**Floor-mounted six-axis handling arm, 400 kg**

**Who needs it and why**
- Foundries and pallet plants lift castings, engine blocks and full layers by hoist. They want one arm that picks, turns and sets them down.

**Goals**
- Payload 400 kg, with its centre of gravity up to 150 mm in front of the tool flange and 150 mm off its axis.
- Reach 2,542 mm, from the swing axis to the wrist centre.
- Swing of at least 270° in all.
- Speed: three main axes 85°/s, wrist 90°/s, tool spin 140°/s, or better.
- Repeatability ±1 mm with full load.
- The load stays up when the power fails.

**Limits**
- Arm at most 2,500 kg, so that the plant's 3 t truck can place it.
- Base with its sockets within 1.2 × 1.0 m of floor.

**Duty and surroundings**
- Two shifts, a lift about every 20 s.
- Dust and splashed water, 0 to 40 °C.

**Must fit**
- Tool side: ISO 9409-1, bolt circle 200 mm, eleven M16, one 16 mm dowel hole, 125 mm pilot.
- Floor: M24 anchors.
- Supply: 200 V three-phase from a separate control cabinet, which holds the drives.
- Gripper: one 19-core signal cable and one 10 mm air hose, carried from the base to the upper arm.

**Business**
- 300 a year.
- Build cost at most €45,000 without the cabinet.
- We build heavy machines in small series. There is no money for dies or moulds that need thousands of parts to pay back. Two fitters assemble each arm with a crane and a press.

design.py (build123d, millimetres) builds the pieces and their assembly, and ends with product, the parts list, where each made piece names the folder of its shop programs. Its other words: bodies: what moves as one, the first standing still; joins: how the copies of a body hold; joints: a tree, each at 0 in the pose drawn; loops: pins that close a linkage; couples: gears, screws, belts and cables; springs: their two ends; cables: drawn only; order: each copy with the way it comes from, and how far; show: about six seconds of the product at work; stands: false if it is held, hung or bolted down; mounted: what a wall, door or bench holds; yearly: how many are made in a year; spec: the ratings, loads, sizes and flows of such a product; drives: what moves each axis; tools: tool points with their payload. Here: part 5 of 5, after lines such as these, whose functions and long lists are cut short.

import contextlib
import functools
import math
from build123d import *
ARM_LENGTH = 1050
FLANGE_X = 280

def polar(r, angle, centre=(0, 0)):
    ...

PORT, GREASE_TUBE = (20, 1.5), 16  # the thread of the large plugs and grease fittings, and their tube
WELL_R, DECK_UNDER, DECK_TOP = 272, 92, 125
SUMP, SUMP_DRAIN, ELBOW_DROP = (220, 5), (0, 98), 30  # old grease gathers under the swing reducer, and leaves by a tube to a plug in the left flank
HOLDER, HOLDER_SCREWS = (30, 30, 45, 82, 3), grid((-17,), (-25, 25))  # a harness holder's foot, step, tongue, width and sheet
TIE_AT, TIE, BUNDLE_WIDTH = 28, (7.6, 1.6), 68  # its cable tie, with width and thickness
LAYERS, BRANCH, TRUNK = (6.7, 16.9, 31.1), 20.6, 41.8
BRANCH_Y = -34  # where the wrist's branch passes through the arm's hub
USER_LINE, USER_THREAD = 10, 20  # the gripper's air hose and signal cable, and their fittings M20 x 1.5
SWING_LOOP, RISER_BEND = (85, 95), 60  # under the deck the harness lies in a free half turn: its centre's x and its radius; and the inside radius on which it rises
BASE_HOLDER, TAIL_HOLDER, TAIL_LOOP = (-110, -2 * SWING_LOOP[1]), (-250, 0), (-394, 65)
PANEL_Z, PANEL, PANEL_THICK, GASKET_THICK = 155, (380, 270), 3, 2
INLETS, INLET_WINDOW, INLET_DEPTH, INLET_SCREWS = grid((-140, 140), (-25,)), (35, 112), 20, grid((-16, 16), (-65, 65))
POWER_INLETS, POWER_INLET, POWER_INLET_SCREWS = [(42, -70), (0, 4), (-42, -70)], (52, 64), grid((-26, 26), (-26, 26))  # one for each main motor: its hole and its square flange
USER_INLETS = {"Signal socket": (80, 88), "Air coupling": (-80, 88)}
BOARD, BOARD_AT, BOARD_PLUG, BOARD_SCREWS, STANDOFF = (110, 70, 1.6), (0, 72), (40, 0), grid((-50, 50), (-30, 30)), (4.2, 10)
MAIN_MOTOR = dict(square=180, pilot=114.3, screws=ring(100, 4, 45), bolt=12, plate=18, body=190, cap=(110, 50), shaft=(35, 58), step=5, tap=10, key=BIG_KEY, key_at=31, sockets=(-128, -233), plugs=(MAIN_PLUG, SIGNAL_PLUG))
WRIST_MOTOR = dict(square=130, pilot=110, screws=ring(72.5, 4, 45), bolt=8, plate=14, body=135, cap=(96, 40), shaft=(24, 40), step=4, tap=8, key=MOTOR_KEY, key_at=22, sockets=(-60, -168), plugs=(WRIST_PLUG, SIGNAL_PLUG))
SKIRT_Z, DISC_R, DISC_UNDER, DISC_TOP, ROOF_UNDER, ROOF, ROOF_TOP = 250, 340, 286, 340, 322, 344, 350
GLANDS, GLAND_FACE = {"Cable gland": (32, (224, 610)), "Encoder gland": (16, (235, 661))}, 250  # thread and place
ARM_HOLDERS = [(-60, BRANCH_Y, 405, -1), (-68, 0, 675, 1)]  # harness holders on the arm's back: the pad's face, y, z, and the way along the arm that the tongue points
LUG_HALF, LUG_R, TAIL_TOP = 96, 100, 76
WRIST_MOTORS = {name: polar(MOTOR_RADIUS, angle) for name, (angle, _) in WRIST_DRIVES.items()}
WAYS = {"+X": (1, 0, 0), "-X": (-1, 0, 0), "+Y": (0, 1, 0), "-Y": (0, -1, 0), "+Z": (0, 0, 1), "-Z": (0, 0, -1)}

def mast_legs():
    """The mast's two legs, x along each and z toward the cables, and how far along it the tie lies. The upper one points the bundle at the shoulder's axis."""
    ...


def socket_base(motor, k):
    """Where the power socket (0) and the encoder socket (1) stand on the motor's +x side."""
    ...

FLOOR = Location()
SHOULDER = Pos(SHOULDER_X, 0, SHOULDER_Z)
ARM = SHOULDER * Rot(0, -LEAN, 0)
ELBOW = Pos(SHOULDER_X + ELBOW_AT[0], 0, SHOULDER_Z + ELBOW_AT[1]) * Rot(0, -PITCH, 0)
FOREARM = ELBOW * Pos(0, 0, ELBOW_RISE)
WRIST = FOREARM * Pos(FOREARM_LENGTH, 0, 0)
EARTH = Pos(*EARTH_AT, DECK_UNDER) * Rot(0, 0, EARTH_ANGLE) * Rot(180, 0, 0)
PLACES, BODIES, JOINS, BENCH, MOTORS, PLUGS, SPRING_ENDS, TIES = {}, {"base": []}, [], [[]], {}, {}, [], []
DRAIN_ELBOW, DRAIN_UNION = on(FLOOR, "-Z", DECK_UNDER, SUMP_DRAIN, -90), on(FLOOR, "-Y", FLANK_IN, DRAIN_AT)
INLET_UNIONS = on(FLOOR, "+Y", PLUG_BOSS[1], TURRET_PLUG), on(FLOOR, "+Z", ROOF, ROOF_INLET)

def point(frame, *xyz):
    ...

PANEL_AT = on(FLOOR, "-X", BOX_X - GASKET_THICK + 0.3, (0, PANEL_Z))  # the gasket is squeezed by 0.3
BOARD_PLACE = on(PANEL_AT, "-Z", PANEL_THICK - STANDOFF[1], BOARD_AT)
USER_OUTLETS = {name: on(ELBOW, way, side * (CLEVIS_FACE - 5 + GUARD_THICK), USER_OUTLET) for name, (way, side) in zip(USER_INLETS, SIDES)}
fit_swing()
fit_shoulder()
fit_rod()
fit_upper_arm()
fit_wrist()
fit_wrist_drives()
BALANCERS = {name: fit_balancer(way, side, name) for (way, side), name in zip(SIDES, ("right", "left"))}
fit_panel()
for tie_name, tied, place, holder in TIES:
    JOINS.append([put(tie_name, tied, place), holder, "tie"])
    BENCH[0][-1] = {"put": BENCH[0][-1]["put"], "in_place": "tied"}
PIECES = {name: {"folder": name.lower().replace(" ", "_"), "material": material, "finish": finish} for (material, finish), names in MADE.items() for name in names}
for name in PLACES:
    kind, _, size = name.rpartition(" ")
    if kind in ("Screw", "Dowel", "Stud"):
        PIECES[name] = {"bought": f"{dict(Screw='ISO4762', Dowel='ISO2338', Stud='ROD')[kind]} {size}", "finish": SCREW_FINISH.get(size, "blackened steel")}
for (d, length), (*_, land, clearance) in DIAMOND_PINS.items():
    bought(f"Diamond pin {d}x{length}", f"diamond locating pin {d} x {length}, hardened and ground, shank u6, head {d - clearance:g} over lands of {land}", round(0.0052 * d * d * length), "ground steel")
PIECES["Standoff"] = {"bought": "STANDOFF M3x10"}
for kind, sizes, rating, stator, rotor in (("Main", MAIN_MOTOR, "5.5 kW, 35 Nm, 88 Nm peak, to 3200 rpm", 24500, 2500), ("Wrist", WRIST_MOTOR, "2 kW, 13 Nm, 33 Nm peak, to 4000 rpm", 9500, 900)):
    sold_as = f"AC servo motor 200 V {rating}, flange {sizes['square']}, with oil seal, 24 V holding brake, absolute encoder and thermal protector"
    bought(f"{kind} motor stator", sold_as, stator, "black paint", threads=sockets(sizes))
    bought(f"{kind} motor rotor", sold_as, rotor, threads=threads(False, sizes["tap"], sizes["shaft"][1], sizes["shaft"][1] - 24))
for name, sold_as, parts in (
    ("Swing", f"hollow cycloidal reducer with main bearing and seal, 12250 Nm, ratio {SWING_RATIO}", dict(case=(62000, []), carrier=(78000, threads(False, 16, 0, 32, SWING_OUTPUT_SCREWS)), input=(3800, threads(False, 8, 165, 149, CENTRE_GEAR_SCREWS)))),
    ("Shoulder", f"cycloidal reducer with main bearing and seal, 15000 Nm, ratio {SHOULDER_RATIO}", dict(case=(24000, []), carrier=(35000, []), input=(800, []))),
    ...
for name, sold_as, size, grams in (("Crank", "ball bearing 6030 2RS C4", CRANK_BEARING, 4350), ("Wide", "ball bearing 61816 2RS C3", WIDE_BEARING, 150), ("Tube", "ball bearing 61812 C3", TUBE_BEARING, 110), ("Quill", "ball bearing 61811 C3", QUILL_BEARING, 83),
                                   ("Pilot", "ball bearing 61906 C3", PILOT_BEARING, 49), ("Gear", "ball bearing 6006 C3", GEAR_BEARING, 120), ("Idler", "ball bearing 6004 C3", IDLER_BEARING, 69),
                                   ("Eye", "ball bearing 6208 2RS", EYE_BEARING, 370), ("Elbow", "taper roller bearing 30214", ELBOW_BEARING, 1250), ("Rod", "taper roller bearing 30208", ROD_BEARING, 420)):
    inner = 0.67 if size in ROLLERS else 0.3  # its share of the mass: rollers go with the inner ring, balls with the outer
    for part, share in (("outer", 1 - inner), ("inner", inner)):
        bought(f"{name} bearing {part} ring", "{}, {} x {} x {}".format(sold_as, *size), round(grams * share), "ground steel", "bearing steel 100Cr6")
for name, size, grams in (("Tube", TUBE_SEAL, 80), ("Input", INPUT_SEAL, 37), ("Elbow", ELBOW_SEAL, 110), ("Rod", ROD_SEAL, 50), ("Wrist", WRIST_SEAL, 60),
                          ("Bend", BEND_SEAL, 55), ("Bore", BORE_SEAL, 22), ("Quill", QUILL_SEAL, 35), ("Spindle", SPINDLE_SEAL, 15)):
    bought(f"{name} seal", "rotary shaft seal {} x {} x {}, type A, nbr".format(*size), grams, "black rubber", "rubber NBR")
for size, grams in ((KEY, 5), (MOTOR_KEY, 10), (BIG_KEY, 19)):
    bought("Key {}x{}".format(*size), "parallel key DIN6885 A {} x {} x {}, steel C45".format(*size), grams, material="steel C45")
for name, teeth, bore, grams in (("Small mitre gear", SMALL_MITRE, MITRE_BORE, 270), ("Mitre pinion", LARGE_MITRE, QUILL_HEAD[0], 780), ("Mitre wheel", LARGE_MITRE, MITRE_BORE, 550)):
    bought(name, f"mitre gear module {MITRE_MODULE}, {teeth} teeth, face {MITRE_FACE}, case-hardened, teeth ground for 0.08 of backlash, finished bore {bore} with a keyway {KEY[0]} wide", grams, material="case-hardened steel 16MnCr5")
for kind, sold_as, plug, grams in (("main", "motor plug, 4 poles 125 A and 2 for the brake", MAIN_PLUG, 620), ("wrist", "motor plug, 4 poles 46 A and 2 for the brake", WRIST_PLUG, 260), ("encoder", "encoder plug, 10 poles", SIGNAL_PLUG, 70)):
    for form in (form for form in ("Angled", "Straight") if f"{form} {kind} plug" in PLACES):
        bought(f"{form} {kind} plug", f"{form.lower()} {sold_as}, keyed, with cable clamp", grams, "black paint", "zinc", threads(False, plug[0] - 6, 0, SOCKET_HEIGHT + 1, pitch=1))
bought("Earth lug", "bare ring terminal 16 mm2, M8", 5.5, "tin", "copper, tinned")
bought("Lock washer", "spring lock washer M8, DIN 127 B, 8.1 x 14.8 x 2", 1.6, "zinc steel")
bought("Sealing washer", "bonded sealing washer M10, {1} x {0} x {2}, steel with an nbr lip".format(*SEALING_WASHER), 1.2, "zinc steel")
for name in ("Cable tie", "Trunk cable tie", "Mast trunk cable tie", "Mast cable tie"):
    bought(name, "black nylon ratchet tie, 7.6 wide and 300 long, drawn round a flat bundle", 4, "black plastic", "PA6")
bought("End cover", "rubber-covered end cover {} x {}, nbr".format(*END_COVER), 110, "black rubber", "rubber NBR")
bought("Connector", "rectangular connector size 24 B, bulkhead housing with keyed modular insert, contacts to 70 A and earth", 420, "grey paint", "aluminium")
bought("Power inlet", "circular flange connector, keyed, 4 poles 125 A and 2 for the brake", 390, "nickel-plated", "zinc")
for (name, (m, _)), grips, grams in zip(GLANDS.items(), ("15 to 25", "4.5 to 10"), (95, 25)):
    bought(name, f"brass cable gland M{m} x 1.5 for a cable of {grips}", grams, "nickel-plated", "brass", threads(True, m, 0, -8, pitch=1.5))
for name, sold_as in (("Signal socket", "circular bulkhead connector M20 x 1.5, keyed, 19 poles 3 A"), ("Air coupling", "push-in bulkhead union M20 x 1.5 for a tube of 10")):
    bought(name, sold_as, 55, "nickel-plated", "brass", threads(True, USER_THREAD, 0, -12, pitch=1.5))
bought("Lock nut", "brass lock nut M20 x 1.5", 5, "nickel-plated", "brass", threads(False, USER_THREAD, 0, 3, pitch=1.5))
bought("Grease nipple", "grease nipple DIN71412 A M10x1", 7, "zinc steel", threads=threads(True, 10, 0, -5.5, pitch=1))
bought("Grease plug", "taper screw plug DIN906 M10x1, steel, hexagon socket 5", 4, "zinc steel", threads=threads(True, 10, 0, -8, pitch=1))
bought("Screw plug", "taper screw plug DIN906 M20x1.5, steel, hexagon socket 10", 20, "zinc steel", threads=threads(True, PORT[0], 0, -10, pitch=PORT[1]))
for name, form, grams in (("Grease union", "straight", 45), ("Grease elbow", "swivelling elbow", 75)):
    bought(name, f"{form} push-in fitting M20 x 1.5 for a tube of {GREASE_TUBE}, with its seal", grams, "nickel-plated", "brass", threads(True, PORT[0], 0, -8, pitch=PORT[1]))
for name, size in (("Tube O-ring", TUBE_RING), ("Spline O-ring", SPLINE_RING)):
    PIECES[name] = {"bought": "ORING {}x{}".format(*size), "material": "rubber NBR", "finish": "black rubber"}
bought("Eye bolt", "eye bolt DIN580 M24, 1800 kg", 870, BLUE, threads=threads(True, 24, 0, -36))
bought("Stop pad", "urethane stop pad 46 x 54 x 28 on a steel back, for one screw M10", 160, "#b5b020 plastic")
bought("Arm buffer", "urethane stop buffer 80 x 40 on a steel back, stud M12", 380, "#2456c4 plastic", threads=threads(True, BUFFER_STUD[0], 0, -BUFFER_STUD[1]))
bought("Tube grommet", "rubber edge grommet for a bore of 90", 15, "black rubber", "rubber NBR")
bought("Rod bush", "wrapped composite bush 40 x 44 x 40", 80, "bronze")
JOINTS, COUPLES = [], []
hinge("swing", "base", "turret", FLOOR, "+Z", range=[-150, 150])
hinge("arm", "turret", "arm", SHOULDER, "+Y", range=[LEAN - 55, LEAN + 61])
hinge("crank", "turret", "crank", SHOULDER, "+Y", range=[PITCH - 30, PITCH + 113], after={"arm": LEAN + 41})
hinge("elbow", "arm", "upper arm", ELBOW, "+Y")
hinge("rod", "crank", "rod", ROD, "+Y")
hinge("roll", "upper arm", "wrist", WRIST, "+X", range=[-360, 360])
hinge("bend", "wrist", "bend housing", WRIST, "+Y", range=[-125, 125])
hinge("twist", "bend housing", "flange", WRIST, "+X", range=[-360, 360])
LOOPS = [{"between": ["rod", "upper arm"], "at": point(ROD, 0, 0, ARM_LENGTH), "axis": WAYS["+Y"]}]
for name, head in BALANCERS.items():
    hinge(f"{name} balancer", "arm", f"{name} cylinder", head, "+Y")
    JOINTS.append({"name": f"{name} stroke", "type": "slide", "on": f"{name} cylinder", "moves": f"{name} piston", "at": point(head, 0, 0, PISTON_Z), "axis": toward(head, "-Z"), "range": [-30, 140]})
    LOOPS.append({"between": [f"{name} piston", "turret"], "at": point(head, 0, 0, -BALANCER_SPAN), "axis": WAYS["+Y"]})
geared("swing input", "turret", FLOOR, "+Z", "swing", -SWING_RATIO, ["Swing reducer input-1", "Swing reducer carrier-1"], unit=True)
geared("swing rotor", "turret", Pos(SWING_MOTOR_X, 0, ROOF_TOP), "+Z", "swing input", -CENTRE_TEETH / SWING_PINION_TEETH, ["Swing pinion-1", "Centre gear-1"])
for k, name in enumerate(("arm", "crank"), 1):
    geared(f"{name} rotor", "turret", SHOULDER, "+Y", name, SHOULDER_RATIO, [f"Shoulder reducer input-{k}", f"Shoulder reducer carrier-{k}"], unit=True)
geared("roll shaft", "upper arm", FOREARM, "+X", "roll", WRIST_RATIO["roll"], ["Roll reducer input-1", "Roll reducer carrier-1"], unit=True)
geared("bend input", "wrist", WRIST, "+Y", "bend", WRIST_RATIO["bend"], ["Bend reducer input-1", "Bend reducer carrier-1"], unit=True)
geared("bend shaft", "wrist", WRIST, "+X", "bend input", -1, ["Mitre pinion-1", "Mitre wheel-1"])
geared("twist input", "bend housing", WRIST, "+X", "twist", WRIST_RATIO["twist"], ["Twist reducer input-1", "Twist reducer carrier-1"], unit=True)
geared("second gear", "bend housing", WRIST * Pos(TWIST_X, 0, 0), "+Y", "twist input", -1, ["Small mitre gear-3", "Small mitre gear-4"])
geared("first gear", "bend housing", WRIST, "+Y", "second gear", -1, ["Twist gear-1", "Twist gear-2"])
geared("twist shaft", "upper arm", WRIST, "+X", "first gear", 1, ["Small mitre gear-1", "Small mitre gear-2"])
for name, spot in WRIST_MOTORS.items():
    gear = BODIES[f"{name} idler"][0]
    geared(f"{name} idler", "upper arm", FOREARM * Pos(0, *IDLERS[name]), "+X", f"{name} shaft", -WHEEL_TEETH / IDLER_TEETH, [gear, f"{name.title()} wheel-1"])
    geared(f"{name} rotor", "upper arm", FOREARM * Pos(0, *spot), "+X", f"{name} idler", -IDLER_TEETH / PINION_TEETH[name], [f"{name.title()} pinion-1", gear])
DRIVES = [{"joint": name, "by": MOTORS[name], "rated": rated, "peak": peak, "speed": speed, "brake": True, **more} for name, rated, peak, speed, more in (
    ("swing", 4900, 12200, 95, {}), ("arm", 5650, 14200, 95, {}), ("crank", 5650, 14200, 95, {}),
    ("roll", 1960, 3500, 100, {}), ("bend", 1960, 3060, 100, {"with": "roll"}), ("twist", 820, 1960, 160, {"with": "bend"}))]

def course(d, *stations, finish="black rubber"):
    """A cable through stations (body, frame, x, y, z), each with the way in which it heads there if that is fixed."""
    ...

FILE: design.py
def trunk(inlet, layer, lane):
    """From behind the connector plate to the base's holder, round a free half turn under the deck, and up the swing tube to the mast's first tie; lane is its y in the tube.
    Between these two ties all the lines lie loose for 890 to 1,090, so the swing's 150 degrees twist them by 170 degrees a metre at most; they are torsion cables for 360."""
    hang, (turn_x, turn_r), (leg, tie) = LAYERS[layer], SWING_LOOP, mast_legs()[0]
    x, low, bend = hang - TRUNK / 2, DECK_UNDER + 6 - HOLDER[1] - HOLDER[4] - TRUNK + hang, RISER_BEND + TRUNK - hang
    side, (u, w) = BASE_HOLDER[1] - lane, polar(bend, 225, (x + bend, low + bend))
    way = [("base", PANEL_AT, *inlet, "-Z"), ("base", FLOOR, -300, (inlet[0] + 2 * side) / 3, low + 8)]
    way += [("base", FLOOR, along, side, low, "+X") for along in (BASE_HOLDER[0] - 60, BASE_HOLDER[0] + TIE_AT)]
    way += [("base", FLOOR, *polar(turn_r + lane, angle, (turn_x, -turn_r)), low, *heading) for angle, *heading in ((-90, "+X"), (-45,), (0, "+Y"), (45,), (90, "-X"))]
    way += [("base", FLOOR, u, lane, w), ("base", FLOOR, x, lane, low + bend, "+Z"), ("turret", FLOOR, x, lane, ROOF_TOP + 8, "+Z")]
    return way + [("turret", leg, tie, -lane, hang, "+X")]


def branch(layer, lane):
    """On along the mast, and past the axes of shoulder and elbow, so that its length serves in every pose; then round and up through the tail."""
    hang, upper = LAYERS[layer], mast_legs()[1]
    off, bend = hang - BRANCH / 2, TAIL_LOOP[1] - TAIL_TOP + 18 + HOLDER[1] + HOLDER[4] + BRANCH - hang
    way = [("turret", leg, along, -lane, hang, "+X") for leg, along in ((upper[0], 35), upper)]
    way += [("turret", SHOULDER, off, BRANCH_Y + lane, 0)]
    for x, y, z, along in ARM_HOLDERS:
        way += [("arm", ARM, x + HOLDER[1] + hang, y + lane, z + along * TIE_AT + step, "+Z") for step in (-25, 25)]
    way += [("arm", ARM, 40 + off, lane, 900), ("arm", ARM, 15 + off, lane, ARM_LENGTH + off), ("upper arm", ELBOW, -130, lane, TAIL_LOOP[1] - bend, "-X")]
    loop = [(polar(bend, angle, TAIL_LOOP), heading) for angle, *heading in ((270, "-X"), (225,), (180, "+Z"), (135,), (90, "+X"))]
    return way + [("upper arm", ELBOW, u, lane, w, *heading) for (u, w), heading in loop]

def motor_cable(name, k, lane):
    """From its connector to a motor's plug; k is 0 for power and brake, 1 for the encoder."""
    d, height, _, thick = (WRIST_MOTOR if name in WRIST_MOTORS else MAIN_MOTOR)["plugs"][k]
    layer = k if k or name in WRIST_MOTORS else 2
    inlet = POWER_INLETS[1 + round(lane / thick)] if layer == 2 else (INLETS[k][0], INLETS[k][1] + 1.5 * lane)
    way = trunk((*inlet, PANEL_THICK - INLET_DEPTH), layer, lane)
    if name == "swing":
        way += [("turret", FLOOR, *spot) for spot in ([(14, 5, 562), (56, 70, 585)] if k else [(31, -5, 560), (39, 23, 602), (23, 78, 629), (2, 131, 610), (0, 159, 558), (33, 150, 499)])]
    elif name in ("arm", "crank"):
        side, (_, (gx, gz)) = 1 if name == "crank" else -1, list(GLANDS.values())[k]
        out = "+Y" if side > 0 else "-Y"
        way += [("turret", FLOOR, *spot) for spot in ([(44, BRANCH_Y + 40 * side, 604), (150, 110 * side, 664)] if k else [(50, BRANCH_Y + 14 * side, 590), (160, 84 * side, 634)])]
        way += [("turret", FLOOR, gx, 215 * side, gz, out), ("turret", FLOOR, gx, 281 * side, gz, out)]
        way += [("turret", FLOOR, 232, 450 * side, 675)] * k
    else:
        my, mz = WRIST_MOTORS[name]
        way += [*branch(layer, lane), ("upper arm", ELBOW, -338, (1.5 + k) * lane, 128 - 14 * k)]
        beside = my - math.copysign(socket_base(WRIST_MOTOR, k)[0] + height - d / 2, my)
        slack = [(-300, -70, -95), (-312, -176, -58), (-322, -210, -16), (-326, -180, 24), (-322, -112, 66)]  # the loop behind the motors
        way += [("upper arm", FOREARM, *spot) for spot in ([(-262, 0.6 * beside, 0.6 * mz - 42)] if k == 0 else slack * (name == "roll"))]
    return course(thick, *way, *((way[-1][0], PLUGS[name, k], 0, 0, z, "-Z") for z in (2, -12)))


def user_line(name, lane):
    """The gripper's signal cable or air hose, from the connector plate to the cable guard."""
    return course(USER_LINE, *trunk((*USER_INLETS[name], -2), 0, lane), *branch(0, lane)[:-1], ("upper arm", ELBOW, -407, 1.5 * lane, 119), *(("upper arm", USER_OUTLETS[name], 0, 0, z, "+Z") for z in (-11, -2)))


# Supply, from the controller's cabinet through the connectors on the base:
#   motors     200 V three-phase from six drives. Swing, arm and crank 42 A (110 peak): 4 x 16 mm2 for 105 C, each through its own 125 A inlet and plug.
#              Roll, bend and twist 16 A (42 peak): 4 x 4 mm2 for 105 C, 46 A plugs, and five two-pole 70 A modules of the first rectangular connector, whose sixth takes their brakes
#   brakes     24 V, 1 A each, from the brake relays behind the two-channel stop circuit, which also opens the drives' contactors; two cores in each power cable
#   encoders   5 V, 0.15 A each, and a serial pair to each drive; one screened cable to each motor, from the second rectangular connector
#   back-up    3 V from three lithium cells on the battery board, one for two encoders, each behind a diode and a resistor, through the encoder connector
#   gripper    24 V, 3 A and its signals from the cabinet's outputs in a cable of 19 cores, and air at 6 bar in a hose of 10, to the cable guard
#   earth      16 mm2 from the power connector to its own screw in the base, and the fourth core to each motor's frame; breaker and fuses are in the cabinet
# A power cable is fine single cores, loosely laid in a screened sleeve; all are drawn in before their plugs go on, and tied on both sides of each joint
LANES = {"arm": (-22, -22), "roll": (-14, -11), "bend": (0, -3), "twist": (14, 5), "swing": (22, 14), "crank": (0, 22)}  # of the power and the encoder cable, each in its layer
CABLES = [motor_cable(name, k, lane) for name, lanes in LANES.items() for k, lane in enumerate(lanes)]
CABLES += [user_line(name, lane) for name, lane in zip(USER_INLETS, (-26, 26))]
CABLES.append(course(4, ("base", BOARD_PLACE, *BOARD_PLUG, BOARD[2] + 6, "+Z"), ("base", BOARD_PLACE, 70, 20, 45), ("base", BOARD_PLACE, 120, 45, 45), ("base", PANEL_AT, INLETS[1][0], INLETS[1][1] + 48, -INLET_DEPTH, "+Z")))
CABLES.append(course(6, ("base", PANEL_AT, INLETS[0][0], INLETS[0][1] + 48, -INLET_DEPTH, "-Z"), ("base", FLOOR, -400, -150, 75), ("base", FLOOR, -300, -125, 80), ("base", EARTH, 45, 0, 3.75, "-X"), ("base", EARTH, 23.5, 0, 3.75, "-X"), finish="#9ab820 plastic"))
# The swing gear's grease goes in at the plug in the turret's side, down through gears and reducer, and out at the plug in the base's left flank
CABLES.append(course(GREASE_TUBE, ("turret", INLET_UNIONS[0], 0, 0, 8, "+Z"), ("turret", INLET_UNIONS[0], 0, 0, 28, "+Z"), ("turret", FLOOR, -52, -126, 511), *(("turret", INLET_UNIONS[1], 0, 0, z, "-Z") for z in (40, 8)), finish="white plastic"))
CABLES.append(course(GREASE_TUBE, ("base", DRAIN_ELBOW, 18, 0, ELBOW_DROP, "+X"), ("base", DRAIN_UNION, 0, 0, 8, "-Z"), finish="white plastic"))

product = {
    "name": "Six-axis handling robot with a parallel link, 400 kg",
    "yearly": 300,
    "pieces": PIECES,
    "bodies": BODIES,
    "joins": JOINS,
    "joints": JOINTS,
    "loops": LOOPS,
    "couples": COUPLES,
    "drives": DRIVES,
    "springs": SPRING_ENDS,
    "cables": CABLES,
    "tools": [{"on": "Tool flange-1", "at": point(WRIST, FLANGE_X, 0, 0), "payload_kg": 400}],
    "order": BENCH[0],
    "stands": False,
    "mounted": ["Base-1"],
    "show": [
        {"move": {"swing": -35, "arm": 60, "crank": 32.5, "bend": 60}, "seconds": 1.3},
        {"move": {"arm": 25, "crank": 12.5, "twist": 120}, "seconds": 0.9},
        {"move": {"swing": 120, "arm": 45, "crank": 20, "roll": 180}, "seconds": 1.9},
        {"move": {"swing": 0, "arm": 0, "crank": 0, "roll": 0}, "seconds": 1.9},
        {"move": {"twist": 0}, "seconds": 0.8},
        {"move": {"bend": 0}, "seconds": 0.7},
    ],
    "spec": {"grams": 2200000, "volts": 200, "mates": [["Tool flange-1", "PCD 200"]], "loads": [{"on": "Tool flange-1", "newtons": 3920, "way": WAYS["-Z"]}]},
}
